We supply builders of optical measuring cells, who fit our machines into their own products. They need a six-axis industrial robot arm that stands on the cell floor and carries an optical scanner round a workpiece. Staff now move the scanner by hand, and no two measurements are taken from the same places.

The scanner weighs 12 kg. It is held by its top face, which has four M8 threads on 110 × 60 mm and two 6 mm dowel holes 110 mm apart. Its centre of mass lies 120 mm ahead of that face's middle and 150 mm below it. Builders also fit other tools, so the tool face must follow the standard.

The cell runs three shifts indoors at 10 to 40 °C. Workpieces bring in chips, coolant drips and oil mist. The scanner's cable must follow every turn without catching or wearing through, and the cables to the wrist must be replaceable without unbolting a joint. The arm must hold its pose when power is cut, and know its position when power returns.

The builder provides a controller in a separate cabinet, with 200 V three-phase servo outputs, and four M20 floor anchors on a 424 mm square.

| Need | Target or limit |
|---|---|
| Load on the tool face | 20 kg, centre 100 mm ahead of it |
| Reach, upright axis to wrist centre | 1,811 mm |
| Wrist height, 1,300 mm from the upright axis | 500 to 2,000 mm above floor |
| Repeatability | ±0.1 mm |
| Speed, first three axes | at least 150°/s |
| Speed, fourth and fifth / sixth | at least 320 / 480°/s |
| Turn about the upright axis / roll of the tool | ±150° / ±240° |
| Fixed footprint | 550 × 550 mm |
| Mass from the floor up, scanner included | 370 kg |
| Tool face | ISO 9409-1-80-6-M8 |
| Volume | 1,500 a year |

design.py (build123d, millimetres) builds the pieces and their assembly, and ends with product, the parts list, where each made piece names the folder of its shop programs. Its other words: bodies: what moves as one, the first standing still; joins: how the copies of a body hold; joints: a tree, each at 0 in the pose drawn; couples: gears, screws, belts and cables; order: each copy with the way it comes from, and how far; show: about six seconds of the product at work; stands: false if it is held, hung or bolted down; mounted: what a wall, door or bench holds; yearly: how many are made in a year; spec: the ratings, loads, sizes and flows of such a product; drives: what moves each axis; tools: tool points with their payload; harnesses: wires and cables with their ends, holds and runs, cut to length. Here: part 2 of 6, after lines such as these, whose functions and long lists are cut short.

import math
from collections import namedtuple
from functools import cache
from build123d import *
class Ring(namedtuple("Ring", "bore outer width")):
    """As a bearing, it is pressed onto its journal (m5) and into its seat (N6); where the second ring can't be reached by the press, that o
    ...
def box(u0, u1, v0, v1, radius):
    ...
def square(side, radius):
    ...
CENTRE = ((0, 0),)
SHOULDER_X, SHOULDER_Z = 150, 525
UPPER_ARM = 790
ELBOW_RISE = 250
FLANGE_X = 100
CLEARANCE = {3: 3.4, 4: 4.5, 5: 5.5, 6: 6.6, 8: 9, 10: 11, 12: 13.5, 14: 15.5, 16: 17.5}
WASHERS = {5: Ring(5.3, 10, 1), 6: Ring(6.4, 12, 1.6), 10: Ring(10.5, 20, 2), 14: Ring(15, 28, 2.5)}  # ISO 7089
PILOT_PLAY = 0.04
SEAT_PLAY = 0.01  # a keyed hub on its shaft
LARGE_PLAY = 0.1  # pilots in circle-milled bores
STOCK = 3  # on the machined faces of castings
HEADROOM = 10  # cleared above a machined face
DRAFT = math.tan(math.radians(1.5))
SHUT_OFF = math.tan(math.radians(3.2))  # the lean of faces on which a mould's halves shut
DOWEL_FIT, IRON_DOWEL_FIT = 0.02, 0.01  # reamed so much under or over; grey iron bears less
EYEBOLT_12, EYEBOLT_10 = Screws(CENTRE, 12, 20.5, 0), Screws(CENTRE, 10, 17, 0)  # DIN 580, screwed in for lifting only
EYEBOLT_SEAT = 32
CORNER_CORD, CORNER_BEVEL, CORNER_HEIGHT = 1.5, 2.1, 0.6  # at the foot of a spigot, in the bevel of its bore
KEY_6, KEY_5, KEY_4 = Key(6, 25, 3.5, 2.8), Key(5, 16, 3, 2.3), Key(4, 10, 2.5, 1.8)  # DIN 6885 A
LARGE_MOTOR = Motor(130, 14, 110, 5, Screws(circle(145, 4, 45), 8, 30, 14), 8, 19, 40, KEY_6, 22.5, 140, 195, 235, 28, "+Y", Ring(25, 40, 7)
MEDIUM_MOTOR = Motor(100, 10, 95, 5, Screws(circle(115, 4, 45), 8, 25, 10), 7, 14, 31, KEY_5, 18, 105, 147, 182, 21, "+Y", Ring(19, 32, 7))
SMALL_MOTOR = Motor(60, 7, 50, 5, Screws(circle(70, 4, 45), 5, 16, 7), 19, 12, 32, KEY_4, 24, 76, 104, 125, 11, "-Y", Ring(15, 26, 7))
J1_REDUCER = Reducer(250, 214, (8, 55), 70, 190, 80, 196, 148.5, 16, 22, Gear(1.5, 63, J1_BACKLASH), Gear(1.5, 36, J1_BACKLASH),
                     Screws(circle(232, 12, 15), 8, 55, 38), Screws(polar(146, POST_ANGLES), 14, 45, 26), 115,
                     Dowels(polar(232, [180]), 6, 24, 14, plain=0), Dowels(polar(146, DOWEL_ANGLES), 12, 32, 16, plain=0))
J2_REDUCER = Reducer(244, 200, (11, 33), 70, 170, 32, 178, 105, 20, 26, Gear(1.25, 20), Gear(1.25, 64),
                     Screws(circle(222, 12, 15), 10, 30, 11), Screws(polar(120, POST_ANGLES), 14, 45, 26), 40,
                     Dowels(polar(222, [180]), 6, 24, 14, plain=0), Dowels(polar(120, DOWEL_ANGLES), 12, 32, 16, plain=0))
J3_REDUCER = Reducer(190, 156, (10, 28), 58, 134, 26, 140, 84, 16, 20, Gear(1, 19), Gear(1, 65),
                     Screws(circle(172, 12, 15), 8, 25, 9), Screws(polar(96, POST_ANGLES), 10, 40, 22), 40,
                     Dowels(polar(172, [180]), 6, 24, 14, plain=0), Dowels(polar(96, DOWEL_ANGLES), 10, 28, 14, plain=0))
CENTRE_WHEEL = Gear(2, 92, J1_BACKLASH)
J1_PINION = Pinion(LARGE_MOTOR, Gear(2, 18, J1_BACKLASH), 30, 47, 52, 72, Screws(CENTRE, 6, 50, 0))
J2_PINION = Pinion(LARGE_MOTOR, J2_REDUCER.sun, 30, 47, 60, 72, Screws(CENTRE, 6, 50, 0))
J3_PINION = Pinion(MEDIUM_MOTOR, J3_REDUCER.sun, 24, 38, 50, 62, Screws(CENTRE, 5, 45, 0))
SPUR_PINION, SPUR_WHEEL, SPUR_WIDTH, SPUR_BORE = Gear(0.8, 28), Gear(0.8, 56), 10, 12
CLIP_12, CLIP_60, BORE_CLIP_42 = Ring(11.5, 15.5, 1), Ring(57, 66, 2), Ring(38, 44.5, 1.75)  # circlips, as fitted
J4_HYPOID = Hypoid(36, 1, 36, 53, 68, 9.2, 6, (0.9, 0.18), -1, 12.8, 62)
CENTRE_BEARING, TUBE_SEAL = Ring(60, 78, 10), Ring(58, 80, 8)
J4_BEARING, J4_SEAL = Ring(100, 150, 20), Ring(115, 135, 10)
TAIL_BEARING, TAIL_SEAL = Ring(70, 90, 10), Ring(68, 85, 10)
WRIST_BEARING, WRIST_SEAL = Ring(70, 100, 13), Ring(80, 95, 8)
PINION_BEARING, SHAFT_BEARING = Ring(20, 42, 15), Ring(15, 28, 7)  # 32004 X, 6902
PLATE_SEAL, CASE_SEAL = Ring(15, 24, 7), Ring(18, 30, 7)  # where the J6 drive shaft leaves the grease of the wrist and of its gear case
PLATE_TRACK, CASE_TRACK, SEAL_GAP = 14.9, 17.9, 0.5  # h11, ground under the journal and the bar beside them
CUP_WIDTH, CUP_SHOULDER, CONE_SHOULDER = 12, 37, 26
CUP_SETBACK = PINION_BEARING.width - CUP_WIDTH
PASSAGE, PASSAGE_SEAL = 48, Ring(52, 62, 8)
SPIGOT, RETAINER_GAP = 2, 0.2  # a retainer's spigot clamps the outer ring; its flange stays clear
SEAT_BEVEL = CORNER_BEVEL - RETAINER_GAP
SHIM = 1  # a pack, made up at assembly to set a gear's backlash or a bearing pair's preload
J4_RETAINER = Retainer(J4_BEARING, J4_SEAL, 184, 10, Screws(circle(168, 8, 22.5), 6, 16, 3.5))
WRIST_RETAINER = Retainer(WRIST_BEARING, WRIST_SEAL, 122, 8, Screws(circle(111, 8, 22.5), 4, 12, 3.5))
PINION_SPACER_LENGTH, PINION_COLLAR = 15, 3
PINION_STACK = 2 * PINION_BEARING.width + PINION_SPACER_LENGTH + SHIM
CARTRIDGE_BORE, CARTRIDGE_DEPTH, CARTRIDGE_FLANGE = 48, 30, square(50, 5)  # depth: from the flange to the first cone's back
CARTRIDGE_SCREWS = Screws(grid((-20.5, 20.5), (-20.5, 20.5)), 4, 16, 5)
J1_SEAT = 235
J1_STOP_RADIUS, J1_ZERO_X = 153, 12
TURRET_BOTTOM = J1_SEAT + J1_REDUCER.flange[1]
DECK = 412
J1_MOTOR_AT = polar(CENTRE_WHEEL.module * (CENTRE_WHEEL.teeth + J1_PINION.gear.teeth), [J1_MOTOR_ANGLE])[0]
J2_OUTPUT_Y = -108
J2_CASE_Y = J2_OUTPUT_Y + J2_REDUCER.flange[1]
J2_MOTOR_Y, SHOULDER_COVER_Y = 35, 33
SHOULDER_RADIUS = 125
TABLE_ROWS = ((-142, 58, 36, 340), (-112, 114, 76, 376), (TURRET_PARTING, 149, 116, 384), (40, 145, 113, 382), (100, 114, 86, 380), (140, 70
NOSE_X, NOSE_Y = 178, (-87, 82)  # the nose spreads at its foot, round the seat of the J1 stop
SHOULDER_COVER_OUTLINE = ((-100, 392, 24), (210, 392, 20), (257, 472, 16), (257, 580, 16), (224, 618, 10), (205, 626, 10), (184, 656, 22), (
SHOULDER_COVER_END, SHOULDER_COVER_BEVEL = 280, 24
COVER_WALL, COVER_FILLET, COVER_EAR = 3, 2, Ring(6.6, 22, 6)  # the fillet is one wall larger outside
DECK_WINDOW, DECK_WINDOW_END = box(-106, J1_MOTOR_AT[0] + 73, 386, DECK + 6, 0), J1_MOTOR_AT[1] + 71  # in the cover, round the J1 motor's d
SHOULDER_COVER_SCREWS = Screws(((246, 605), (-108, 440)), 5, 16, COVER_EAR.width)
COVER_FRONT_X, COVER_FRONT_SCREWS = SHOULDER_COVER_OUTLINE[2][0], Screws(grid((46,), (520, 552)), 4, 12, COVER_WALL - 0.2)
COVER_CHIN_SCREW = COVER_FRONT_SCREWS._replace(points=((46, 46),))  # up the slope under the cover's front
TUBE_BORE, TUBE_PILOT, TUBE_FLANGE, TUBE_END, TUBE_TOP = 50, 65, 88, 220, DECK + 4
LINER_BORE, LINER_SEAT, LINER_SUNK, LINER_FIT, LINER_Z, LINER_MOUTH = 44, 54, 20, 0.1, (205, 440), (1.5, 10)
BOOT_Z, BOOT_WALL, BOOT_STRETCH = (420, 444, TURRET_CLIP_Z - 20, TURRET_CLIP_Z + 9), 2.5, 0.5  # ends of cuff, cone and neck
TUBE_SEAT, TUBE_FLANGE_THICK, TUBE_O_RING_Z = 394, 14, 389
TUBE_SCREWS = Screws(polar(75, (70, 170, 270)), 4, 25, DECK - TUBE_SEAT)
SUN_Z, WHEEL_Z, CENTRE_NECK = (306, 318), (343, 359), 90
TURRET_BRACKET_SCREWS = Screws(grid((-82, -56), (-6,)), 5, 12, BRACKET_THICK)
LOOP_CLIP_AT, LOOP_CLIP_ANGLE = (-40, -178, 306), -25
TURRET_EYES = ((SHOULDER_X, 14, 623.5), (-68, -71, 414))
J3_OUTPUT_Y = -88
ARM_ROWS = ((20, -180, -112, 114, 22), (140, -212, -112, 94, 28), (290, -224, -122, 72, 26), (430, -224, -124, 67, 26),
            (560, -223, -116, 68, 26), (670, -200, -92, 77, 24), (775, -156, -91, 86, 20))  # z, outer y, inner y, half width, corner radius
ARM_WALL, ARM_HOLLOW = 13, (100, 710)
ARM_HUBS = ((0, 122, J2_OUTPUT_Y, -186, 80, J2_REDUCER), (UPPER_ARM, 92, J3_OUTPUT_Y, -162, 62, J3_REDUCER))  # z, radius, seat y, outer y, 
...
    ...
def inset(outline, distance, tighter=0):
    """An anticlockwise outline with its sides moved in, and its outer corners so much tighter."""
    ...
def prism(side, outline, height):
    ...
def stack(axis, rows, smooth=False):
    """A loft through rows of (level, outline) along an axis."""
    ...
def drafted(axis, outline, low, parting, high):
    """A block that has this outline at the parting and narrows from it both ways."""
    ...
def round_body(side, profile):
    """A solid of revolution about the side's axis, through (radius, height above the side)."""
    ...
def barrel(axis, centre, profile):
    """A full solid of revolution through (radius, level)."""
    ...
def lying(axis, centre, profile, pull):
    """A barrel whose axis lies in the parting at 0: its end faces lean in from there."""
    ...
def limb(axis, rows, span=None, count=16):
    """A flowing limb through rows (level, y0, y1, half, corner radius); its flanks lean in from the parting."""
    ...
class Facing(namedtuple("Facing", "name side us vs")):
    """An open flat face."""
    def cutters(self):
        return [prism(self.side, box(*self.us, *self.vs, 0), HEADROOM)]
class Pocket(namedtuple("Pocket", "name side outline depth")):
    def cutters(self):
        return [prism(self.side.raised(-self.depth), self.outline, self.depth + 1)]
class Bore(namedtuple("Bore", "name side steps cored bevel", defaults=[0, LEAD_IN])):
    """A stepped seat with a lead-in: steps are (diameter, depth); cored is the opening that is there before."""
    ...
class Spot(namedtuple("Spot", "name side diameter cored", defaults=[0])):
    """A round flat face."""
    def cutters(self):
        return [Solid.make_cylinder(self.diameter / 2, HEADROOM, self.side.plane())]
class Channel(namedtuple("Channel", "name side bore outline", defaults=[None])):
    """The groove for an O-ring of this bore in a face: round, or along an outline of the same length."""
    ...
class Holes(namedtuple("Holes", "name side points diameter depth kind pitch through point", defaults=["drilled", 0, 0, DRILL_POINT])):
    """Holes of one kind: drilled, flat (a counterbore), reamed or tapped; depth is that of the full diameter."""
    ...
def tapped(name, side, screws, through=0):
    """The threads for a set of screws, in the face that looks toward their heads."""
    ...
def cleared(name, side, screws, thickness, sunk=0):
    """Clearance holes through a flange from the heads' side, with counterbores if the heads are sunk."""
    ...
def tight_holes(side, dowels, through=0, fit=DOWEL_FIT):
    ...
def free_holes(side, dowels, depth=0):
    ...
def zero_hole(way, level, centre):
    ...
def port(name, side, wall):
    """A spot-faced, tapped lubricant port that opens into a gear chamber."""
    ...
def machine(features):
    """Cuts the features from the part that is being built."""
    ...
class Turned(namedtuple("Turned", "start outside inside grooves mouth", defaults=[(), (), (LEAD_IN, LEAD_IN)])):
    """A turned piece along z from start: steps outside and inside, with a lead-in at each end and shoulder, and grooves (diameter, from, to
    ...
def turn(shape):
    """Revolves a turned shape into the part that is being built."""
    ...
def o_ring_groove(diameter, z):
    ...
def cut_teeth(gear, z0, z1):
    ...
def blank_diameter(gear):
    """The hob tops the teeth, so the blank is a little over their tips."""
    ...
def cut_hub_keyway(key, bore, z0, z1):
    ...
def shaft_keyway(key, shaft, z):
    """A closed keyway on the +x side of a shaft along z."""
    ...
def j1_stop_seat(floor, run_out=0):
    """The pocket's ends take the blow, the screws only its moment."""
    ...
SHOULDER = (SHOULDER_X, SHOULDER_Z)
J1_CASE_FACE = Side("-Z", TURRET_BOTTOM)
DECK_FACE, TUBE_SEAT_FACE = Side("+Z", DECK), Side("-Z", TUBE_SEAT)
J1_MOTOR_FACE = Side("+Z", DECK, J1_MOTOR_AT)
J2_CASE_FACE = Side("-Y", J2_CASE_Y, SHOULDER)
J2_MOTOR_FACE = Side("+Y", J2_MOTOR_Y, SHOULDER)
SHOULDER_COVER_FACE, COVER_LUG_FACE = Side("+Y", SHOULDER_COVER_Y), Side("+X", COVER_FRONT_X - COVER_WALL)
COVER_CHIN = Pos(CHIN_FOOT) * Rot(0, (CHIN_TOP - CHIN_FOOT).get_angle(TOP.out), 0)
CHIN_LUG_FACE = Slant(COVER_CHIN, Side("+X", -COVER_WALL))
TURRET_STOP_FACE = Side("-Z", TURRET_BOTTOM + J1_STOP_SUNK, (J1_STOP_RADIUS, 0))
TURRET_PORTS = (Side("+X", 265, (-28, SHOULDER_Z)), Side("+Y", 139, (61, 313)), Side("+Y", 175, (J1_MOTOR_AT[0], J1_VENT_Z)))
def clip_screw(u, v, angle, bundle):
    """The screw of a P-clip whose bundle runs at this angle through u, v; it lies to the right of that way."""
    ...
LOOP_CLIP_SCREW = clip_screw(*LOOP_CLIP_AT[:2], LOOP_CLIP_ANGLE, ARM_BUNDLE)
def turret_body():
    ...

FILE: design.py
@cache
def turret_cores():
    with BuildPart() as cores:
        add(barrel("Z", (0, 0), [(104, TURRET_BOTTOM - HEADROOM), (104, 301), (106, 303), (106, 321), (99, 328), (99, 362), (94, 367), (50, 369), (47, 379), (41, 385), (41, TUBE_SEAT - STOCK), (29, TUBE_SEAT - STOCK), (29, DECK + HEADROOM)]))
        add(barrel("Z", J1_MOTOR_AT, [(26, 324), (46, 328), (52, 336), (52, DECK + HEADROOM)]))
        add(barrel("Y", SHOULDER, [(94, J2_CASE_Y - 35), (97, J2_CASE_Y), (97, -23), (84, -12), (60, 10), (52, 14), (52, J2_MOTOR_Y + STOCK), (50, J2_MOTOR_Y + 30)]))
    return cores.part


def turret_machining():
    reducer, motor = J2_REDUCER, LARGE_MOTOR
    cover, eyes = SHOULDER_COVER_SCREWS, [Side("+Z", z, (x, y)) for x, y, z in TURRET_EYES]
    return [
        Facing("underside", J1_CASE_FACE, (-152, NOSE_X + 2), (-210, 142)),
        Bore("J1 reducer pilot", J1_CASE_FACE, ((J1_REDUCER.body, 14),), 204),
        Bore("cable tube seat", TUBE_SEAT_FACE.raised(TUBE_FLANGE_THICK), ((TUBE_FLANGE, TUBE_FLANGE_THICK),), 56),
        Bore("cable tube pilot", TUBE_SEAT_FACE, ((TUBE_PILOT, TUBE_SCREWS.grip + 8),), 56),
        *cleared("cable tube screws", TUBE_SEAT_FACE, TUBE_SCREWS, TUBE_SCREWS.grip),
        tapped("J1 reducer screws", J1_CASE_FACE, J1_REDUCER.case_screws),
        tight_holes(J1_CASE_FACE, J1_REDUCER.case_dowel, fit=IRON_DOWEL_FIT),
        *j1_stop_seat(TURRET_STOP_FACE),
        Pocket("deck", DECK_FACE.raised(HEADROOM), ((-94, -60, 11), (8, -60, 11), (8, -24, 11), (40, 14, 11), (40, 36, 11), (60, 44, 11), (60, 188, 11), (-94, 188, 11)), HEADROOM),
        Bore("J1 motor pilot", J1_MOTOR_FACE, ((motor.pilot, 7),), 102),
        tapped("J1 motor screws", J1_MOTOR_FACE, motor.screws),
        tapped("bracket screws", DECK_FACE, TURRET_BRACKET_SCREWS),
        Spot("clip seat", Side("+Z", LOOP_CLIP_AT[2], (LOOP_CLIP_AT[0] - 3, LOOP_CLIP_AT[1] - 8)), 60),
        tapped("clip screw", Side("+Z", LOOP_CLIP_AT[2]), LOOP_CLIP_SCREW, 16),
        Spot("J2 reducer face", J2_CASE_FACE, 2 * SHOULDER_RADIUS + 2, 190),
        Bore("J2 reducer pilot", J2_CASE_FACE, ((reducer.body, 37),), 190),
        tapped("J2 reducer screws", J2_CASE_FACE, reducer.case_screws),
        tight_holes(J2_CASE_FACE, reducer.case_dowel, fit=IRON_DOWEL_FIT),
        Pocket("J2 motor face", J2_MOTOR_FACE.raised(STOCK), square(142, 11), STOCK),
        Bore("J2 motor pilot", J2_MOTOR_FACE, ((motor.pilot, 7),), 102),
        tapped("J2 motor screws", J2_MOTOR_FACE, motor.screws),
        tapped("cover screws", SHOULDER_COVER_FACE, cover),
        tapped("cover screws", COVER_LUG_FACE, COVER_FRONT_SCREWS),
        tapped("cover screw", CHIN_LUG_FACE, COVER_CHIN_SCREW),
        *port("J2 grease port", TURRET_PORTS[0], 24),
        *port("J1 grease port", TURRET_PORTS[1], 58),
        *port("J1 vent", TURRET_PORTS[2], 18),
        *[Spot("eyebolt seat", eye, EYEBOLT_SEAT) for eye in eyes],
        *[tapped("eyebolt", eye, EYEBOLT_12) for eye in eyes],
        zero_hole("+Y", TABLE_ROWS[-1][0], (J1_ZERO_X, 302)),
        zero_hole("+X", SHOULDER_X + SHOULDER_RADIUS, (-62, SHOULDER_Z)),
    ]


def make_turret():
    with BuildPart() as turret:
        add(turret_body())
        add(turret_cores(), mode=Mode.SUBTRACT)
        machine(turret_machining())
    return turret.part


ARM_RAIL_FACE = Side("-Y", ARM_RAIL_Y)
STOP_BLOCK_FACE = Side("+Y", STOP_BLOCK_Y[0])
ARM_CLIP_SCREWS = [clip_screw(0, z, 90, ARM_BUNDLE) for z in ARM_CLIPS_Z]
ARM_PORTS = [Side("-Y", seat - reducer.output_screws.grip, (0, z)) for z, _, seat, _, _, reducer in ARM_HUBS]


def j3_dog():
    """A rib across the arm, whose flanks lie flat on the elbow's buffers."""
    (root, top), lug = J3_DOG_Y, Pos(0, 0, UPPER_ARM) * Rot(0, 90 - J3_DOG_ANGLE, 0)
    near, far = ((lug * Pos(radius, 0, -J3_LUG_THICK / 2 - J3_BUFFER_HEIGHT)).position for radius in J3_LUG_RADII)
    back = UPPER_ARM - J3_DOG_REACH
    half = [(0, box(root, top, back, near.Z + 1, 1.5)), (near.X, box(root, top - near.X * DRAFT, back + 4, near.Z, 1.5)), (far.X, box(root - 12, top - far.X * DRAFT, far.Z - 5, far.Z, 1.5))]
    return stack("X", [(-x, outline) for x, outline in half[:0:-1]] + half)


@cache
def upper_arm_body():
    with BuildPart() as body:
        add(limb("Z", ARM_ROWS))
        for z, radius, seat, outer, _, _ in ARM_HUBS:
            add(lying("Y", (0, z), [(radius - 24, outer - 3), (radius - 8, outer + 5), (radius - 3, outer + 16), (radius, seat - 4), (radius - 2.5, seat + 8)], "X"))
        add(drafted("X", box(ARM_RAIL_Y - 4, -205, *ARM_RAIL, 8), -42, 0, 42))
        add(drafted("X", box(-124, STOP_BLOCK_Y[0] + 4, J2_STOP_Z - 27, J2_STOP_Z + 27, 4), STOP_BLOCK_X[0] - 4, 0, STOP_BLOCK_X[1] + 4))
        add(j3_dog())
    return body.part


@cache
def upper_arm_cores():
    room = [(z, y0 + ARM_WALL, y1 - ARM_WALL, half - ARM_WALL, radius - 8) for z, y0, y1, half, radius in ARM_ROWS]
    with BuildPart() as cores:
        add(limb("Z", room, ARM_HOLLOW, 12))
        for z in ARM_CORE_HOLES:
            add(lying("Y", (0, z), [(ARM_CORE_HOLE / 2, -160), (ARM_CORE_HOLE / 2, -60)], "X"))
        for z, _, seat, outer, recess, reducer in ARM_HUBS:
            floor = seat - reducer.output_screws.grip - STOCK
            add(lying("Y", (0, z), [(recess + 2, outer - 58), (recess + 2, floor - 5), (recess - 4, floor + 1)], "X"))
    return cores.part


def upper_arm_machining():
    features = []
    for (z, radius, seat, _, _, reducer), drain in zip(ARM_HUBS, ARM_PORTS):
        rim, screws = Side("+Y", seat + STOCK, (0, z)), reducer.output_screws
        features += [
            Spot("hub face", rim, 2 * radius + 2),
            Bore("reducer pilot", rim, ((reducer.carrier, STOCK),)),
            Holes("reducer screws", rim.raised(-STOCK), screws.points, CLEARANCE[screws.size], screws.grip + 5),
            free_holes(rim.raised(-STOCK), reducer.output_dowels),
            Holes("screw seats", drain.raised(HEADROOM), screws.points, WASHERS[screws.size].outer + 2, HEADROOM, "flat"),
            *port("grease drain", drain, screws.grip + 1)]
    return features + [
        zero_hole("+X", ARM_HUBS[0][1], (J2_OUTPUT_Y - 8, 0)),
        zero_hole("+Z", UPPER_ARM + ARM_HUBS[1][1], (0, J3_OUTPUT_Y - 8)),
        Facing("stop pad", STOP_BLOCK_FACE, (-46, 38), (J2_STOP_Z - 30, J2_STOP_Z + 30)),
        tapped("stop screws", STOP_BLOCK_FACE, STOP_BLOCK_SCREWS, 24),
        Facing("harness rail", ARM_RAIL_FACE, (-45, 45), (ARM_RAIL[0] - 2, ARM_RAIL[1] + 2)),
        tapped("cover screws", ARM_RAIL_FACE, ARM_COVER_SCREWS, 19),
        tapped("earth screw", ARM_RAIL_FACE, ARM_EARTH_SCREW),
        *[tapped("clip screw", ARM_RAIL_FACE, screw) for screw in ARM_CLIP_SCREWS]]


def make_upper_arm():
    with BuildPart() as arm:
        add(upper_arm_body())
        add(upper_arm_cores(), mode=Mode.SUBTRACT)
        machine(upper_arm_machining())
    return arm.part


J3_CASE_FACE = Side("-Y", J3_CASE_Y)
J3_MOTOR_FACE, ELBOW_COVER_FACE = Side("+Y", J3_MOTOR_Y), Side("+Y", ELBOW_COVER_Y)
SHELF_FACE = Side("+Z", SHELF)
J3_LUG = Rot(0, -J3_LUG_ANGLE, 0)
J3_BUFFER_FACES = [Slant(J3_LUG, Side(way, sense * J3_LUG_THICK / 2, (sum(J3_LUG_RADII) / 2, J3_LUG_Y + J3_BUFFER_WIDTH / 2))) for way, sense in (("-Z", -1), ("+Z", 1))]
ELBOW_GLAND_FACE = Side("-Y", J3_CASE_Y + STOCK, ELBOW_GLAND_AT)
ELBOW_PORT = Side("-X", -89, (-12, 0))
ELBOW_CLIP_SCREW = clip_screw(*ELBOW_CLIP_AT, 0, ELBOW_BUNDLE)


@cache
def elbow_casing_body():
    radius = J3_REDUCER.outer / 2 + 2
    with BuildPart() as body:
        add(drafted("Y", ELBOW_OUTLINE, J3_CASE_Y + 1, ELBOW_PARTING, ELBOW_COVER_Y))
        add(barrel("Y", (0, 0), [(radius - 0.6, J3_CASE_Y - STOCK), (radius, ELBOW_PARTING), (radius - 0.4, -34), (84, -20)]))
        add(J3_LUG * drafted("Y", box(*J3_LUG_RADII, -J3_LUG_THICK / 2 - STOCK, J3_LUG_THICK / 2 + STOCK, 2), J3_LUG_Y, J3_CASE_Y + 2, J3_CASE_Y + 2))
    return body.part


@cache
def elbow_casing_cores():
    x, y = J4_MOTOR_AT
    with BuildPart() as cores:
        add(drafted("Y", ELBOW_POCKET, ELBOW_POCKET_FLOOR, J3_MOTOR_Y + HEADROOM, J3_MOTOR_Y + HEADROOM))
        add(drafted("Y", box(x - 36, x + 36, 60, SHELF + 16, 4), y - 34, J3_MOTOR_Y + HEADROOM, J3_MOTOR_Y + HEADROOM))  # the J4 motor comes down through the shelf
        add(barrel("Y", J3_LUG_BOSS, [(17, ELBOW_POCKET_FLOOR - 1), (15, y - 32)]), mode=Mode.SUBTRACT)  # backs the lug
        add(barrel("Y", (0, 0), [(75, J3_CASE_Y - HEADROOM), (75, -34), (78, -31), (78, 0), (72, 7), (48, 9), (44, 13), (44, J3_MOTOR_Y + HEADROOM)]))
    return cores.part


def elbow_casing_machining():
    beside = box(J3_LUG_RADII[0] - 10, J3_LUG_RADII[1] + 10, J3_LUG_THICK / 2, J3_LUG_THICK / 2 + 20, 8.5)
    seats = [[tuple((J3_LUG * Pos(u, 0, sense * v)).position)[::2] + (radius,) for u, v, radius in beside] for sense in (-1, 1)]
    return [
        Spot("reducer face", J3_CASE_FACE, J3_REDUCER.outer + 6, 148),
        Bore("reducer pilot", J3_CASE_FACE, ((J3_REDUCER.body, 30),), 148),
        tapped("reducer screws", J3_CASE_FACE, J3_REDUCER.case_screws),
        tight_holes(J3_CASE_FACE, J3_REDUCER.case_dowel),
        *[Pocket("buffer seat", Side("-Y", J3_LUG_Y), seat, J3_BUFFER_WIDTH + 1) for seat in seats],
        *[tapped("buffer screws", side, J3_BUFFER_SCREWS) for side in J3_BUFFER_FACES],
        Spot("gland seat", ELBOW_GLAND_FACE, 46),
        Holes("gland", ELBOW_GLAND_FACE, CENTRE, GLAND_THREAD, 18, "tapped", 1.5),
        Pocket("motor face", J3_MOTOR_FACE.raised(STOCK), square(MEDIUM_MOTOR.square + 12, 11), STOCK),
        Bore("motor pilot", J3_MOTOR_FACE, ((MEDIUM_MOTOR.pilot, 7),), 86),
        tapped("motor screws", J3_MOTOR_FACE, MEDIUM_MOTOR.screws),
        tapped("cover screws", ELBOW_COVER_FACE, ELBOW_COVER_SCREWS),
        tapped("clip screw", ELBOW_COVER_FACE, ELBOW_CLIP_SCREW),
        Facing("shelf", SHELF_FACE, (-94, 220), (-64, 40)),
        tapped("J4 housing screws", SHELF_FACE, J4_FOOT_SCREWS, 26),
        tight_holes(SHELF_FACE, J4_DOWELS),
        tapped("loop bracket screws", SHELF_FACE, LOOP_BRACKET_SCREWS),
        tapped("eyebolt", SHELF_FACE._replace(centre=ELBOW_EYE), EYEBOLT_10),
        zero_hole("+Z", SHELF, (0, -48)),
        *port("grease port", ELBOW_PORT, 19),
    ]


def make_elbow_casing():
    with BuildPart() as casing:
        add(elbow_casing_body())
        add(elbow_casing_cores(), mode=Mode.SUBTRACT)
        machine(elbow_casing_machining())
    return casing.part


J4_AXIS = (0, ELBOW_RISE)
J4_FRONT_FACE, J4_REAR_FACE = Side("+X", J4_FRONT, J4_AXIS), Side("-X", J4_REAR, J4_AXIS)
J4_SPUR_FLOOR = ELBOW_RISE - J4_PINION_SHOULDER - CARTRIDGE_DEPTH
SIGHT_GLASS_FACE = Side("+Y", J4_RADIUS - STOCK, SIGHT_GLASS_AT)
J4_PORTS = (Side("+Z", ELBOW_RISE + J4_RADIUS - 2, (118, 0)), Side("+Y", 73, (146, SHELF + PLATE + 10)))


def cartridge_seat(name, side, neck, cored=0):
    depth = CARTRIDGE_DEPTH + PINION_COLLAR
    return [Bore(name, side, ((CARTRIDGE_BORE, depth), (30, depth + neck)), cored), tapped("cartridge screws", side, CARTRIDGE_SCREWS)]


@cache
def j4_housing_body():
    foot = SHELF + PLATE
    with BuildPart() as body:
        add(lying("X", J4_AXIS, [(85, J4_REAR - 5), (92, 86), (J4_RADIUS, 104), (J4_RADIUS, 150), (J4_RETAINER.outer / 2, 162), (J4_RETAINER.outer / 2, J4_FRONT + 5)], "Y"))
        add(stack("Y", [(y, inset(((86, 122, 3), (168, 122, 3), (168, 215, 6), (80, 215, 6), (80, 172, 14), (87, 152, 20)), d)) for y, d in ((-42, 7), (-34, 1), (0, 0), (66, 1.8), (74, 7))]))
        add(drafted("Y", box(37, 213, foot - 5, foot + J4_FOOT_THICK + 3, 4), J4_FOOT[0][1], 0, J4_FOOT[2][1]))
    return body.part


@cache
def j4_housing_cores():
    with BuildPart() as cores:
        add(lying("X", J4_AXIS, [(67, J4_REAR - 35), (67, 88), (80, 96), (80, 138), (67, 146), (67, J4_FRONT + 35)], "Y"))
        add(drafted("Y", box(J4_PINION_X - 29.5, J4_PINION_X + 29.5, SHELF - 20, J4_SPUR_FLOOR - STOCK, 3), -20, 0, 64))
    return cores.part


def j4_housing_machining():
    foot, floor = Side("-Z", SHELF + PLATE), Side("-Z", J4_SPUR_FLOOR, (J4_PINION_X, J4_HYPOID.offset))
    return [
        Facing("foot", foot, (34, 216), (-50, 78)),
        Holes("foot screws", foot, J4_FOOT_SCREWS.points, CLEARANCE[10], J4_FOOT_THICK + 4),
        free_holes(foot, J4_DOWELS, J4_DOWELS.sunk),
        Pocket("cartridge face", floor.raised(2 * STOCK), square(55, 10.5), 2 * STOCK),
        *cartridge_seat("cartridge seat", floor, 12),
        Holes("oil way", Side("-Z", J4_SPUR_FLOOR - 2 * STOCK), ((J4_PINION_X, 0),), 8, 29),
        Spot("retainer face", J4_FRONT_FACE, 2 * J4_RADIUS, 132),
        Bore("bearing seat", J4_FRONT_FACE, ((J4_BEARING.seat, SPIGOT + J4_BEARING.width), (J4_COVER_PILOT, 32)), 132, SEAT_BEVEL),
        tapped("retainer screws", J4_FRONT_FACE, J4_RETAINER.screws),
        Spot("cover face", J4_REAR_FACE, 180, 132),
        Bore("cover pilot", J4_REAR_FACE, ((J4_COVER_PILOT, 20),), 132),
        tapped("cover screws", J4_REAR_FACE, J4_COVER_SCREWS),
        Holes("screw seats", Side("+Z", foot.level + J4_FOOT_THICK + 4), J4_FOOT_SCREWS.points, 25, 4, "flat"),
        *port("oil inlet", J4_PORTS[0], 17),
        *port("oil drain", J4_PORTS[1], 12),
        zero_hole("+Z", ELBOW_RISE + J4_RADIUS, (144, 0)),
        Holes("sight glass", SIGHT_GLASS_FACE.raised(3), CENTRE, 30, 3, "flat"),
        Holes("sight glass", SIGHT_GLASS_FACE, CENTRE, SIGHT_GLASS, 18, "tapped", 1.5),
    ]


def make_j4_housing():
    with BuildPart() as housing:
        add(j4_housing_body())
        add(j4_housing_cores(), mode=Mode.SUBTRACT)
        machine(j4_housing_machining())
    return housing.part


ROOT_FACE, FOREARM_END_FACE = Side("-X", FOREARM_ROOT), Side("+X", FOREARM_END)
FOREARM_COVER_FACE, HAND_HOLE_FACE = Side("+Y", FOREARM_COVER_Y), Side("-Y", HAND_HOLE_Y)
Hatch = namedtuple("Hatch", "face window outline screws")
MOTOR_HATCH = Hatch(FOREARM_COVER_FACE, FOREARM_WINDOW, FOREARM_COVER_OUTLINE, FOREARM_COVER_SCREWS)
HAND_HOLE = Hatch(HAND_HOLE_FACE, HAND_HOLE_WINDOW, HAND_HOLE_OUTLINE, HAND_HOLE_SCREWS)
CONDUIT_FACE = Side("+X", FOREARM_STEP_X - 2)
ROOT_CHANNEL = Channel("O-ring groove", ROOT_FACE, 100)
WRIST_FACE_Y, WRIST_FACE_Z = (WRIST_FLANGE_Y[0] - 4, WRIST_FLANGE_Y[1] + 4), (-WRIST_FLANGE_Z - 3, WRIST_FLANGE_Z + 3)
FOREARM_CLIP_FACE = Side("-Y", WRIST_BUNDLE / 2 + CLIP_WALL)
FOREARM_CLIP_SCREW = clip_screw(FOREARM_CLIP_X, 0, 0, WRIST_BUNDLE)


def forearm_plan(start, end, wall):
    """The forearm from above: past the step only the side arm goes on."""
    x, y = FOREARM_STEP_X - 1.5 * wall, SIDE_ARM_Y + wall
    return drafted("Z", ((start, -150, 0), (x, -150, 0), (x, y, 22 + wall), (end, y, 0), (end, 200, 0), (start, 200, 0)), -100, 0, 100)


@cache
def forearm_body():
    pad = inset(HAND_HOLE_OUTLINE, -2, -2)
    (x0, z0, _), _, (x1, z1, _), _ = pad
    with BuildPart() as body:
        add(limb("X", FOREARM_ROWS, count=20))
        add(forearm_plan(FOREARM_ROOT - 4.5, FOREARM_END - 5, 0), mode=Mode.INTERSECT)
        add(drafted("Z", box(FOREARM_END - 24, FOREARM_END + 5, WRIST_FLANGE_Y[0] - 1, WRIST_FLANGE_Y[1] + 1, 3), -WRIST_FLANGE_Z, 0, WRIST_FLANGE_Z))
        add(drafted("Z", box(x0 + 0.1, x1 - 0.1, HAND_HOLE_Y - 3.5, -36, 0), z0 - 1, 0, z1 + 1) & prism(Side("-Y", -30), pad, 40))  # pad round the hand hole
    return body.part

@cache
def forearm_cores():
    with BuildPart() as core:
        add(limb("X", FOREARM_ROOM, count=24))
        add(forearm_plan(FOREARM_ROOT, FOREARM_END + 35, FOREARM_WALL), mode=Mode.INTERSECT)
        add(stack("Z", [(z, inset(box(FOREARM_CLIP_X - 7, FOREARM_CLIP_X + 7, FOREARM_CLIP_FACE.level - 2, 30, 3), -abs(z) * DRAFT)) for z in (-80, 0, 80)]), mode=Mode.SUBTRACT)  # bridge for the harness clamp
        add(lying("X", (0, 0), [(30, FOREARM_ROOT - 40), (30, FOREARM_ROOT + 35)], "Z"))
        for ((x0, z0, _), _, (x1, z1, _), _), through in ((FOREARM_WINDOW, (100, FOREARM_COVER_Y + 30)), (HAND_HOLE_WINDOW, (HAND_HOLE_Y - 30, -20))):
            add(drafted("Z", box(x0, x1, *through, 4), z0, 0, z1))
    return core.part


def forearm_machining():
    return [
        Facing("cover face", FOREARM_COVER_FACE, (-520, -180), (-75, 75)),
        tapped("cover screws", FOREARM_COVER_FACE, FOREARM_COVER_SCREWS, 12),
        Pocket("hand hole face", HAND_HOLE_FACE.raised(4), inset(HAND_HOLE_OUTLINE, -4), 4),
        tapped("hand hole screws", HAND_HOLE_FACE, HAND_HOLE_SCREWS),
        Pocket("clip seat", FOREARM_CLIP_FACE.raised(5), box(FOREARM_CLIP_X - 8, FOREARM_CLIP_X + 16, -30, 20, 10.5), 5),
        tapped("clip screw", FOREARM_CLIP_FACE, FOREARM_CLIP_SCREW),
        Spot("root face", ROOT_FACE, 140, 58),
        Bore("hub pilot", ROOT_FACE, ((ROOT_PILOT, ROOT_PILOT_LENGTH + 1),), 58, CORNER_BEVEL),
        ROOT_CHANNEL,
        tapped("hub screws", ROOT_FACE, FOREARM_SCREWS),
        free_holes(ROOT_FACE, FOREARM_DOWELS),
        zero_hole("+Z", 65, (FOREARM_ROOT + 10, 0)),
        Facing("wrist face", FOREARM_END_FACE, WRIST_FACE_Y, WRIST_FACE_Z),
        tapped("wrist screws", FOREARM_END_FACE, WRIST_SCREWS),
        free_holes(FOREARM_END_FACE, WRIST_DOWELS, WRIST_DOWELS.sunk),
        Spot("conduit seat", CONDUIT_FACE, 46),
        Holes("conduit fitting", CONDUIT_FACE, CENTRE, CONDUIT_THREAD, 14, "tapped", 1.5),
    ]


def make_forearm():
    with BuildPart() as forearm:
        add(forearm_body())
        add(forearm_cores(), mode=Mode.SUBTRACT)
        machine(forearm_machining())
    return forearm.part


WRIST_INNER_FACE, WRIST_OUTER_FACE = Side("-Y", WRIST_INNER_Y), Side("+Y", WRIST_OUTER_Y)
WRIST_SPUR_FLOOR = -WRIST_PINION_SHOULDER - CARTRIDGE_DEPTH
WRIST_PORTS = (Side("+X", WRIST_RADIUS - 2, (J5_PINION_Y, 0)), Side("-Y", 52, (-108, 30)))  # grease goes in at the spur gears, and out past the ring gears
WRIST_GREASE_WAY = Holes("grease way", Side("-X", WRIST_SPUR_FLOOR), ((116, -50),), 8, 76, point=118)  # joins the two rooms beside the pinions' bearings
WRIST_PARTING = 100


@cache
def wrist_housing_body():
    radius = WRIST_RADIUS
    outline = ((WRIST_JOINT + 4, -radius, 0), (radius, -radius, radius - 5), (radius, radius, radius - 5), (WRIST_JOINT + 4, radius, 0))
    with BuildPart() as body:
        add(drafted("Y", outline, WRIST_INNER_Y - STOCK, WRIST_PARTING, WRIST_OUTER_Y + STOCK))
        add(drafted("Y", SPUR_BOX, SPUR_BOX_Y, WRIST_PARTING, WRIST_OUTER_Y + STOCK))
        add(barrel("Y", WRIST_PORTS[1].centre, [(11.5, WRIST_PORTS[1].level - 2), (13, SPUR_BOX_Y)]))  # boss for the grease inlet
        add(drafted("Y", box(WRIST_JOINT - 4.5, WRIST_JOINT + 15, -WRIST_FLANGE_Z - 1, WRIST_FLANGE_Z + 1, 3), WRIST_FLANGE_Y[0], WRIST_PARTING, WRIST_FLANGE_Y[1]))
    return body.part


@cache
def wrist_housing_cores():
    with BuildPart() as core:
        add(barrel("Y", (0, 0), [(41, WRIST_INNER_Y - 30), (43, 90), (49, 92), (49.5, WRIST_PARTING), (47, WRIST_OUTER_Y + 30)]))
        add(prism(Side("-X", WRIST_SPUR_FLOOR - STOCK), inset(SPUR_ROOM, STOCK), WRIST_SPUR_FLOOR - WRIST_JOINT + HEADROOM))
        for centre in (J5_PINION_AT, J6_PINION_AT):
            add(barrel("X", centre, [(21, WRIST_SPUR_FLOOR - STOCK - 1), (21, -WRIST_PINION_SHOULDER - 2), (13.5, -WRIST_PINION_SHOULDER), (13.5, -20)]))
    return core.part


def wrist_housing_machining():
    joint, heads = Side("-X", WRIST_JOINT), FOREARM_END + WRIST_SCREWS.grip
    seats = [Pocket("screw seat", Side(way, y), box(heads, heads + 24, z - 14, z + 14, 3.2), 26)
             for way, y in zip(("-Y", "+Y"), WRIST_FLANGE_Y) for z in (-83, 83)]
    return [
        Spot("retainer face", WRIST_INNER_FACE, 2 * WRIST_RADIUS + 8, 82),
        Bore("bearing seat", WRIST_INNER_FACE, ((WRIST_BEARING.seat, SPIGOT + WRIST_BEARING.width), (92, 22)), 82, SEAT_BEVEL),
        tapped("retainer screws", WRIST_INNER_FACE, WRIST_RETAINER.screws),
        Spot("cover face", WRIST_OUTER_FACE, 2 * WRIST_RADIUS + 8, 92),
        Bore("gear room", WRIST_OUTER_FACE, ((WRIST_CHAMBER, 46),), 82),
        tapped("cover screws", WRIST_OUTER_FACE, WRIST_COVER_SCREWS),
        *seats,
        Facing("joint face", joint, WRIST_FACE_Y, WRIST_FACE_Z),
        Pocket("spur gear room", joint, SPUR_ROOM, WRIST_SPUR_FLOOR - WRIST_JOINT),
        *cartridge_seat("J5 cartridge seat", Side("-X", WRIST_SPUR_FLOOR, J5_PINION_AT), 4, 26),
        *cartridge_seat("J6 cartridge seat", Side("-X", WRIST_SPUR_FLOOR, J6_PINION_AT), 3, 26),
        Holes("joint screws", joint, WRIST_SCREWS.points, CLEARANCE[6], 16),
        tight_holes(joint, WRIST_DOWELS),
        zero_hole("-Z", -WRIST_RADIUS, (0, WRIST_INNER_Y + 9)),
        WRIST_GREASE_WAY,
        *port("grease outlet", WRIST_PORTS[0], 16),
        *port("grease inlet", WRIST_PORTS[1], 13),
    ]


def make_wrist_housing():
    with BuildPart() as housing:
        add(wrist_housing_body())
        add(wrist_housing_cores(), mode=Mode.SUBTRACT)
        machine(wrist_housing_machining())
    return housing.part


HEAD_FRONT_FACE, HEAD_HUB_FACE = Side("+X", HEAD_FRONT), Side("+Y", HEAD_HUB_Y)
HEAD_PORT = Side("-Y", -56.5, (40, 0))
HEAD_CHANNEL = Channel("O-ring groove", HEAD_HUB_FACE, 75)


@cache
def wrist_head_body():
    with BuildPart() as body:
        add(lying("X", (0, 0), [(36, 0), (47, 7), (54, 16), (58, 30), (HEAD_RADIUS, 54), (HEAD_RADIUS, HEAD_FRONT + 4)], "Z"))
        add(lying("Y", (0, 0), [(42, 29), (51, 33), (HEAD_HUB_RADIUS, 39), (HEAD_HUB_RADIUS, HEAD_HUB_Y + 4)], "Z"))
    return body.part


@cache
def wrist_head_cores():
    with BuildPart() as core:
        add(lying("X", (0, 0), [(22, -24), (25, 2), (28, 22), (44, 25), (44, HEAD_FRONT + 30)], "Z"))
        add(lying("Y", (0, 0), [(31, 36), (31, HEAD_HUB_Y + 30)], "Z"))
    return core.part


def wrist_head_machining():
    return [
        Spot("retainer face", HEAD_FRONT_FACE, 2 * HEAD_RADIUS + 2, 86),
        Bore("bearing seat, gear room and seal seat", HEAD_FRONT_FACE,
             ((WRIST_BEARING.seat, SPIGOT + WRIST_BEARING.width), (94, 55), (PASSAGE_SEAL.outer, 71), (55, 77)), 44, SEAT_BEVEL),
        tapped("retainer screws", HEAD_FRONT_FACE, WRIST_RETAINER.screws),
        Spot("hub face", HEAD_HUB_FACE, 2 * HEAD_HUB_RADIUS + 2, 60),
        Bore("hub pilot", HEAD_HUB_FACE, ((HEAD_HUB_PILOT, 18),)),
        HEAD_CHANNEL,
        tapped("hub screws", HEAD_HUB_FACE, J5_HUB_SCREWS),
        tight_holes(HEAD_HUB_FACE, J5_HUB_DOWEL),
        zero_hole("-Z", -HEAD_HUB_RADIUS, (0, HEAD_HUB_Y - 7)),
        zero_hole("-Z", -HEAD_RADIUS, (HEAD_FRONT - 9, 0)),
        *port("grease port", HEAD_PORT, 14),
    ]


def make_wrist_head():
    with BuildPart() as head:
        add(wrist_head_body())
        add(wrist_head_cores(), mode=Mode.SUBTRACT)
        machine(wrist_head_machining())
    return head.part


# ================================================================ moulded covers


def hood(outline, rim, end, bevel, wall=0):
    """A bevelled cup along y, or with a wall the room in it."""
    rows = [(rim - wall, 0), (end - 1.5 * bevel, 0), (end - 1.1 * bevel - 0.25 * wall, 0.12 * bevel), (end - 0.15 * bevel - 0.6 * wall, 0.85 * bevel), (end - wall, 1.2 * bevel - 0.7 * wall)]
    return stack("Y", [(y, inset(outline, (y - rim) * DRAFT + step + wall, wall)) for y, step in rows])


def shut_off(outline, rim, end):
    """A block that has this outline at its end and widens toward a cover's rim."""
    return stack("Y", [(rim, inset(outline, (rim - end) * SHUT_OFF)), (end, outline)])


def cover_ears(side, screws):
    return [barrel("Y", point, [(COVER_EAR.outer / 2, side.level), (COVER_EAR.outer / 2 - 0.3, side.level + COVER_EAR.width)]) for point in screws.points]


def ear_holes(side, screws):
    return [Solid.make_cylinder(COVER_EAR.bore / 2, COVER_EAR.width, side.plane(*point)) for point in screws.points]


@cache
def shoulder_cover_skin():
    with BuildPart() as skin:
        add(hood(SHOULDER_COVER_OUTLINE, SHOULDER_COVER_Y, SHOULDER_COVER_END, SHOULDER_COVER_BEVEL))
        add(cover_ears(SHOULDER_COVER_FACE, SHOULDER_COVER_SCREWS))
    return skin.part


def deck_window():
    return shut_off(DECK_WINDOW, SHOULDER_COVER_Y, DECK_WINDOW_END)


@cache
def shoulder_cover_moulding():
    with BuildPart() as cover:
        add(shoulder_cover_skin())
        add(hood(SHOULDER_COVER_OUTLINE, SHOULDER_COVER_Y, SHOULDER_COVER_END, SHOULDER_COVER_BEVEL, COVER_WALL), mode=Mode.SUBTRACT)
        add(deck_window(), mode=Mode.SUBTRACT)
        add(ear_holes(SHOULDER_COVER_FACE, SHOULDER_COVER_SCREWS), mode=Mode.SUBTRACT)
    return cover.part


SHOULDER_COVER_HOLES = [*cleared("front screws", Side("+X", COVER_FRONT_X), COVER_FRONT_SCREWS, COVER_WALL + 1),
                        *cleared("chin screw", Slant(COVER_CHIN, Side("+X", 0)), COVER_CHIN_SCREW, COVER_WALL + 1)]


def make_shoulder_cover():
    with BuildPart() as cover:
        add(shoulder_cover_moulding())
        machine(SHOULDER_COVER_HOLES)
    return cover.part


def elbow_hood(wall=0):
    x, y = ELBOW_COVER_STEP
    step = ((x - 14 - wall, y + 50, 0), (x - wall, y - wall, 8 + wall), (300, y - wall, 0), (300, y + 50, 0))
    with BuildPart() as cup:
        add(hood(ELBOW_COVER_OUTLINE, ELBOW_COVER_Y, ELBOW_COVER_END, ELBOW_COVER_BEVEL, wall))
        add(prism(Side("+Z", -150), step, 300), mode=Mode.SUBTRACT)
        fillet(cup.edges(Select.NEW), COVER_FILLET + COVER_WALL - wall)
    return cup.part


@cache
def elbow_cover_skin():
    with BuildPart() as skin:
        add(elbow_hood())
        add(cover_ears(ELBOW_COVER_FACE, ELBOW_COVER_SCREWS))
    return skin.part


def harness_slot():
    (x0, x1), top, lean = HARNESS_SLOT_X, max(z for _, z, _ in ELBOW_COVER_OUTLINE), HARNESS_SLOT_END * SHUT_OFF
    outline = ((x0 - lean, 0, 0), (x1 + lean, 0, 0), (x1, HARNESS_SLOT_END, 14), (x0, HARNESS_SLOT_END, 14))
    return prism(TOP, outline, 2 * top) & shut_off(box(x0 - 1, x1 + 1, top - 12, top + 2, 0), ELBOW_COVER_Y, HARNESS_SLOT_END + 1)


def make_elbow_cover():
    with BuildPart() as cover:
        add(elbow_cover_skin())
        add(elbow_hood(COVER_WALL), mode=Mode.SUBTRACT)
        add(harness_slot(), mode=Mode.SUBTRACT)
        add(ear_holes(ELBOW_COVER_FACE, ELBOW_COVER_SCREWS), mode=Mode.SUBTRACT)
    return cover.part


# ================================================================ turned pieces and gears

CABLE_TUBE = Turned(TUBE_END, ((TUBE_SEAL.bore, J1_SEAT + 5), (CENTRE_BEARING.sliding_journal, WHEEL_Z[1]), (TUBE_PILOT, TUBE_SEAT - TUBE_FLANGE_THICK),
                               (TUBE_FLANGE - LARGE_PLAY, TUBE_SEAT), (TUBE_PILOT - PILOT_PLAY, TUBE_TOP)),
                    ((TUBE_BORE, TUBE_TOP - LINER_SUNK), (LINER_SEAT, TUBE_TOP)), ((CLIP_60.bore, SUN_Z[0] - 2.15, SUN_Z[0]), o_ring_groove(TUBE_FLANGE, TUBE_O_RING_Z)))
TUBE_LINER = Turned(LINER_Z[0], ((TUBE_BORE - 0.6, TUBE_TOP - LINER_SUNK), (LINER_SEAT + LINER_FIT, LINER_Z[1])), ((LINER_BORE, LINER_Z[1]),), mouth=LINER_MOUTH)
BOOT_INSIDE = list(zip((BOOT_CUFF / 2, BOOT_CUFF / 2, MAIN_BUNDLE / 2, MAIN_BUNDLE / 2), BOOT_Z))
BOOT_OUTSIDE = [(radius + BOOT_WALL, z) for radius, z in BOOT_INSIDE]
CABLE_TUBE_HOLES = [tapped("flange screws", TUBE_SEAT_FACE.flipped(), TUBE_SCREWS)]


def make_cable_tube():
    with BuildPart() as tube:
        turn(CABLE_TUBE)
        machine(CABLE_TUBE_HOLES)
    return tube.part


def make_tube_liner():
    return turned(TUBE_LINER)


def make_harness_boot():
    with BuildPart() as boot:
        add(round_body(TOP, BOOT_OUTSIDE + BOOT_INSIDE[::-1]))
    return boot.part


# The wheel that the J1 motor drives and the reducer's sun are one piece; the hob runs out in the neck between them.
CENTRE_GEAR = Turned(SUN_Z[0], ((blank_diameter(J1_REDUCER.sun), WHEEL_Z[0]), (blank_diameter(CENTRE_WHEEL), WHEEL_Z[1])),
                     ((CENTRE_BEARING.seat, SUN_Z[0] + CENTRE_BEARING.width), (73, WHEEL_Z[1] - CENTRE_BEARING.width), (CENTRE_BEARING.seat, WHEEL_Z[1])),
                     ((CENTRE_NECK, SUN_Z[1], WHEEL_Z[0]),))


def make_centre_gear():
    with BuildPart() as gear:
        turn(CENTRE_GEAR)
        cut_teeth(J1_REDUCER.sun, *SUN_Z)
        cut_teeth(CENTRE_WHEEL, *WHEEL_Z)
    return gear.part


def pinion_blank(pinion):
    motor, blank = pinion.motor, blank_diameter(pinion.gear)
    bores = ((motor.shaft, motor.reach + 3), (CLEARANCE[pinion.screw.size], pinion.teeth_to))
    if blank > pinion.sleeve:
        return Turned(motor.collar, ((pinion.sleeve, pinion.teeth_from), (blank, pinion.teeth_to)), bores)
    run_out = (math.floor(blank - 5 * pinion.gear.module), pinion.sleeve_end, pinion.teeth_from)
    return Turned(motor.collar, ((pinion.sleeve, pinion.sleeve_end), (blank, pinion.teeth_to)), bores, (run_out,))


def chip_hole(pinion):
    """The blind keyway runs out into this hole."""
    return Holes("chip hole", Side("+X", pinion.sleeve / 2), ((0, pinion.motor.reach - 2),), pinion.motor.key.width + 2, 8)


def input_pinion(pinion):
    with BuildPart() as gear:
        turn(pinion_blank(pinion))
        machine([chip_hole(pinion)])
        cut_hub_keyway(pinion.motor.key, pinion.motor.shaft, pinion.motor.collar, pinion.motor.reach - 2)
        cut_teeth(pinion.gear, pinion.teeth_from, pinion.teeth_to)
    return gear.part


def make_j1_pinion():
    return input_pinion(J1_PINION)


def make_j2_pinion():
    return input_pinion(J2_PINION)


def make_j3_pinion():
    return input_pinion(J3_PINION)


def spur_blank(gear):
    return Turned(0, ((blank_diameter(gear), SPUR_WIDTH),), ((SPUR_BORE, SPUR_WIDTH),))


def spur_gear(size):
    with BuildPart() as gear:
        turn(spur_blank(size))
        cut_hub_keyway(KEY_4, SPUR_BORE, 0, SPUR_WIDTH)
        cut_teeth(size, 0, SPUR_WIDTH)
    return gear.part


def make_spur_pinion():
    return spur_gear(SPUR_PINION)


def make_spur_wheel():
    return spur_gear(SPUR_WHEEL)


CLAMP_GAP, GEAR_SPIGOT = 0.5, 3  # a ring gear enters its bearing and clamps shim and inner ring against the hub
J4_BEARING_X = J4_FRONT - SPIGOT - J4_BEARING.width
J5_BEARING_Y = WRIST_INNER_Y + SPIGOT
J6_BEARING_X = HEAD_FRONT - SPIGOT - WRIST_BEARING.width
J4_RING_FACE = Side("-Z", J4_BEARING_X + GEAR_SPIGOT + CLAMP_GAP)
J4_HUB = Turned(J4_HUB_END, ((TAIL_SEAL.bore, TAIL_BEARING_X), (TAIL_BEARING.journal, TAIL_BEARING_X + TAIL_BEARING.width), (J4_HUB_BARREL, J4_RING_FACE.level),
                             (J4_BEARING.journal, J4_FRONT - SPIGOT), (J4_SEAL.bore, ROOT_X), (ROOT_PILOT - PILOT_PLAY, ROOT_X + ROOT_PILOT_LENGTH)),
                ((J4_HUB_BORE, ROOT_X + ROOT_PILOT_LENGTH),))
J4_HUB_HOLES = [*cleared("forearm screws", Side("+Z", ROOT_X), FOREARM_SCREWS, ROOT_X - J4_RING_FACE.level), tight_holes(Side("+Z", ROOT_X), FOREARM_DOWELS),
                tapped("ring gear screws", J4_RING_FACE, J4_RING_SCREWS), tight_holes(J4_RING_FACE, J4_RING_DOWELS)]


def make_j4_hub():
    with BuildPart() as hub:
        turn(J4_HUB)
        machine(J4_HUB_HOLES)
    return hub.part


J5_HUB_END = J5_BEARING_Y + WRIST_BEARING.width - GEAR_SPIGOT - CLAMP_GAP
BEVEL_BEARINGS_Y = (HEAD_HUB_Y - 2, J5_HUB_END - CUP_WIDTH)
J6_RING_SEAT = BEVEL_BEARINGS_Y[1] + PINION_BEARING.width + SHIM
J5_HUB = Turned(HEAD_HUB_Y - 3, ((HEAD_HUB_PILOT - PILOT_PLAY, HEAD_HUB_Y), (106, HEAD_HUB_Y + 10), (WRIST_SEAL.bore, J5_BEARING_Y), (WRIST_BEARING.journal, J5_HUB_END)),
                ((PINION_BEARING.seat, BEVEL_BEARINGS_Y[0] + PINION_BEARING.width), (CUP_SHOULDER, BEVEL_BEARINGS_Y[1]), (PINION_BEARING.seat, J5_HUB_END)))
J5_HUB_HOLES = [*cleared("head screws", Side("+Z", HEAD_HUB_Y + 10), J5_HUB_SCREWS, 10, 10 - J5_HUB_SCREWS.grip), free_holes(Side("+Z", HEAD_HUB_Y + 10), J5_HUB_DOWEL, 10),
                tapped("ring gear screws", Side("+Z", J5_HUB_END), J5_RING_SCREWS), tight_holes(Side("+Z", J5_HUB_END), J5_RING_DOWELS)]


def make_j5_hub():
    with BuildPart() as hub:
        turn(J5_HUB)
        machine(J5_HUB_HOLES)
    return hub.part


BEARING_SPACER, PINION_SPACER = (Turned(0, ((CONE_SHOULDER, length),), ((PINION_BEARING.bore + 0.1, length),))
                                 for length in (BEVEL_BEARINGS_Y[1] - BEVEL_BEARINGS_Y[0] - PINION_BEARING.width - SHIM, PINION_SPACER_LENGTH))
CENTRING_RING = Turned(0, ((CENTRING.outer, CENTRING.width),), ((CENTRING.bore, CENTRING.width),))


def turned(shape):
    with BuildPart() as part:
        turn(shape)
    return part.part


def make_bearing_spacer():
    return turned(BEARING_SPACER)


def make_pinion_spacer():
    return turned(PINION_SPACER)


def make_centring_ring():
    return turned(CENTRING_RING)


CARTRIDGE_BACK = Side("-Z", -CARTRIDGE_DEPTH - CARTRIDGE_SCREWS.grip)
CARTRIDGE = Turned(CUP_SETBACK - PINION_STACK, ((CARTRIDGE_BORE - 1, CARTRIDGE_BACK.level), (68, -CARTRIDGE_DEPTH), (CARTRIDGE_BORE - SEAT_PLAY, -CUP_SETBACK)),
                   ((PINION_BEARING.seat, PINION_BEARING.width - PINION_STACK), (CUP_SHOULDER, -PINION_BEARING.width), (PINION_BEARING.seat, -CUP_SETBACK)))
CARTRIDGE_HOLES = cleared("screws", CARTRIDGE_BACK, CARTRIDGE_SCREWS, CARTRIDGE_SCREWS.grip)


def make_pinion_cartridge():
    with BuildPart() as cartridge:
        turn(CARTRIDGE)
        add(prism(TOP.flipped(), CARTRIDGE_FLANGE, PINION_STACK), mode=Mode.INTERSECT)
        machine(CARTRIDGE_HOLES)
    return cartridge.part


FLANGE_SHOULDER = J6_BEARING_X + GEAR_SPIGOT + CLAMP_GAP
TOOL_FLANGE = Turned(HEAD_REAR, ((PASSAGE_SEAL.bore, FLANGE_SHOULDER), (WRIST_BEARING.journal, HEAD_FRONT - SPIGOT), (WRIST_SEAL.bore, FLANGE_X - FLANGE_THICK), (FLANGE, FLANGE_X)),
                     ((PASSAGE, FLANGE_X - FLANGE_RECESS[1]), (FLANGE_RECESS[0], FLANGE_X)))
TOOL_FLANGE_HOLES = [tapped("tool screws", Side("+Z", FLANGE_X), TOOL_SCREWS), free_holes(Side("+Z", FLANGE_X), TOOL_DOWEL),
                     tapped("bevel wheel screws", Side("-Z", FLANGE_SHOULDER), BEVEL_WHEEL_SCREWS), tight_holes(Side("-Z", FLANGE_SHOULDER), BEVEL_WHEEL_DOWELS),
                     zero_hole("-Y", -FLANGE / 2, (0, FLANGE_X - FLANGE_THICK / 2))]


def make_tool_flange():
    with BuildPart() as flange:
        turn(TOOL_FLANGE)
        machine(TOOL_FLANGE_HOLES)
    return flange.part


def retainer_blank(size):
    return Turned(-SPIGOT, ((size.bearing.outer - LARGE_PLAY, RETAINER_GAP), (size.outer, size.thickness)),
                  ((size.seal.outer - 3, size.thickness - size.seal.width), (size.seal.outer, size.thickness)))


def sunk_screws(screws, thickness):
    return cleared("screws", Side("+Z", thickness), screws, thickness, thickness - screws.grip)


def retainer(size):
    with BuildPart() as ring:
        turn(retainer_blank(size))
        machine(sunk_screws(size.screws, size.thickness))
    return ring.part


def make_j4_retainer():
    return retainer(J4_RETAINER)


def make_wrist_retainer():
    return retainer(WRIST_RETAINER)


COVER_O_RING_AT = -4
TAIL_SEAL_FLOOR, CONDUIT_HOLE, SWIVEL_SEAT, SWIVEL_BOSS = 8, 32, 19, Ring(39, 58, 32)
SWIVEL_GROOVE = (BORE_CLIP_42.outer, SWIVEL_SEAT + SWIVEL_BEARING.width, SWIVEL_SEAT + SWIVEL_BEARING.width + 1.85)
J4_REAR_COVER = Turned(-14, ((J4_COVER_PILOT - LARGE_PLAY, 0), (J4_COVER, J4_COVER_THICK), (100, 15), (SWIVEL_BOSS.outer, SWIVEL_BOSS.width)),
                       ((TAIL_BEARING.sliding_seat, J4_REAR - TAIL_BEARING_X + CLAMP_GAP), (TAIL_SEAL.outer, TAIL_SEAL_FLOOR), (76, 11), (CONDUIT_HOLE, 15.5),
                        (SWIVEL_BOSS.bore, SWIVEL_SEAT), (SWIVEL_BEARING.seat, SWIVEL_BOSS.width)), (o_ring_groove(J4_COVER_PILOT, COVER_O_RING_AT),))
J4_REAR_COVER_HOLES = sunk_screws(J4_COVER_SCREWS, J4_COVER_THICK)


def make_j4_cover():
    with BuildPart() as cover:
        turn(J4_REAR_COVER)
        add(rod(*SWIVEL_GROOVE), mode=Mode.SUBTRACT)
        machine(J4_REAR_COVER_HOLES)
    return cover.part


WRIST_LID = Turned(-8, ((WRIST_CHAMBER - LARGE_PLAY, 0), (WRIST_COVER, WRIST_COVER_THICK)), (), (o_ring_groove(WRIST_CHAMBER, COVER_O_RING_AT),))
WRIST_LID_HOLES = [Pocket("recess", Side("+Z", WRIST_COVER_THICK), WRIST_COVER_RECESS, WRIST_RECESS_DEPTH), *sunk_screws(WRIST_COVER_SCREWS, WRIST_COVER_THICK)]


def make_wrist_cover():
    with BuildPart() as cover:
        turn(WRIST_LID)
        machine(WRIST_LID_HOLES)
    return cover.part


SPUR_SEAT = SPUR_BORE - SEAT_PLAY
SHAFT_TIP = SPUR_WIDTH + 3  # from a spur gear's shoulder to the end of its shaft
END_FLOAT = 0.3
SHAFT_SHOULDERS = (J6_MOTOR_X + SMALL_MOTOR.collar + SPUR_WIDTH, J6_SPUR_X - SPUR_WIDTH)


def clip_groove(shoulder, way):
    """For the circlip that keeps a spur gear against its shoulder."""
    return (CLIP_12.bore, *sorted((shoulder + way * SPUR_WIDTH, shoulder + way * (SPUR_WIDTH + 1.1))))


# The shaft slides into the bearing in the motor plate, and floats between that and the shoulder in the gear case.
DRIVE_SHAFT = Turned(SHAFT_SHOULDERS[0] - SHAFT_TIP,
                     ((SPUR_SEAT, SHAFT_SHOULDERS[0]), (SHAFT_BEARING.journal, GEAR_CASE_X - REAR_BEARING_SUNK), (CASE_TRACK, GEAR_CASE_X + 4), (CASE_SEAL.bore, FOREARM_END),
                      (SHAFT_BEARING.sliding_journal, FOREARM_END + SHAFT_BEARING.width + SEAL_GAP), (PLATE_TRACK, SHAFT_SHOULDERS[1]),
                      (SPUR_SEAT, SHAFT_SHOULDERS[1] + SHAFT_TIP)), (), (clip_groove(SHAFT_SHOULDERS[0], -1), clip_groove(SHAFT_SHOULDERS[1], 1)))
DRIVE_SHAFT_KEYWAYS = [shaft_keyway(KEY_4, SPUR_BORE, z + way * SPUR_WIDTH / 2) for z, way in zip(SHAFT_SHOULDERS, (-1, 1))]


def make_drive_shaft():
    with BuildPart() as shaft:
        turn(DRIVE_SHAFT)
        machine(DRIVE_SHAFT_KEYWAYS)
    return shaft.part


MOTOR_PILLAR = Turned(0, ((PILLAR, FOREARM_END - GEAR_CASE_X + 2 * PILLAR_SEAT),))
MOTOR_PILLAR_HOLES = [tapped("thread", side, FRONT_PILLAR_SCREWS._replace(points=CENTRE, grip=FRONT_PILLAR_SCREWS.grip - PILLAR_SEAT)) for side in (Side("-Z", 0), Side("+Z", MOTOR_PILLAR.end))]


def make_pillar():
    with BuildPart() as pillar:
        turn(MOTOR_PILLAR)
        machine(MOTOR_PILLAR_HOLES)
    return pillar.part


# ================================================================ milled plates and blocks

Block = namedtuple("Block", "side outline thickness features boss", defaults=[None])  # the outline lies on side, the metal behind it
Boss = namedtuple("Boss", "side diameter height")


def milled(block):
    with BuildPart() as part:
        extrude(Face(wire_on(block.side, block.outline)), block.thickness, dir=-block.side.out)
        if block.boss:
            with BuildSketch(block.boss.side.plane()):
                Circle(block.boss.diameter / 2)
            extrude(amount=block.boss.height)
        machine(block.features)
    return part.part


def motor_seat(side):
    return [Bore("motor pilot", side, ((SMALL_MOTOR.pilot, PLATE + 1),)), tapped("motor screws", side, SMALL_MOTOR.screws, PLATE)]


J4_MOTOR_FACE = Side("-Z", SHELF, J4_MOTOR_AT)

J5_MOTOR_FACE = Side("-X", FOREARM_END, J5_MOTOR_AT)
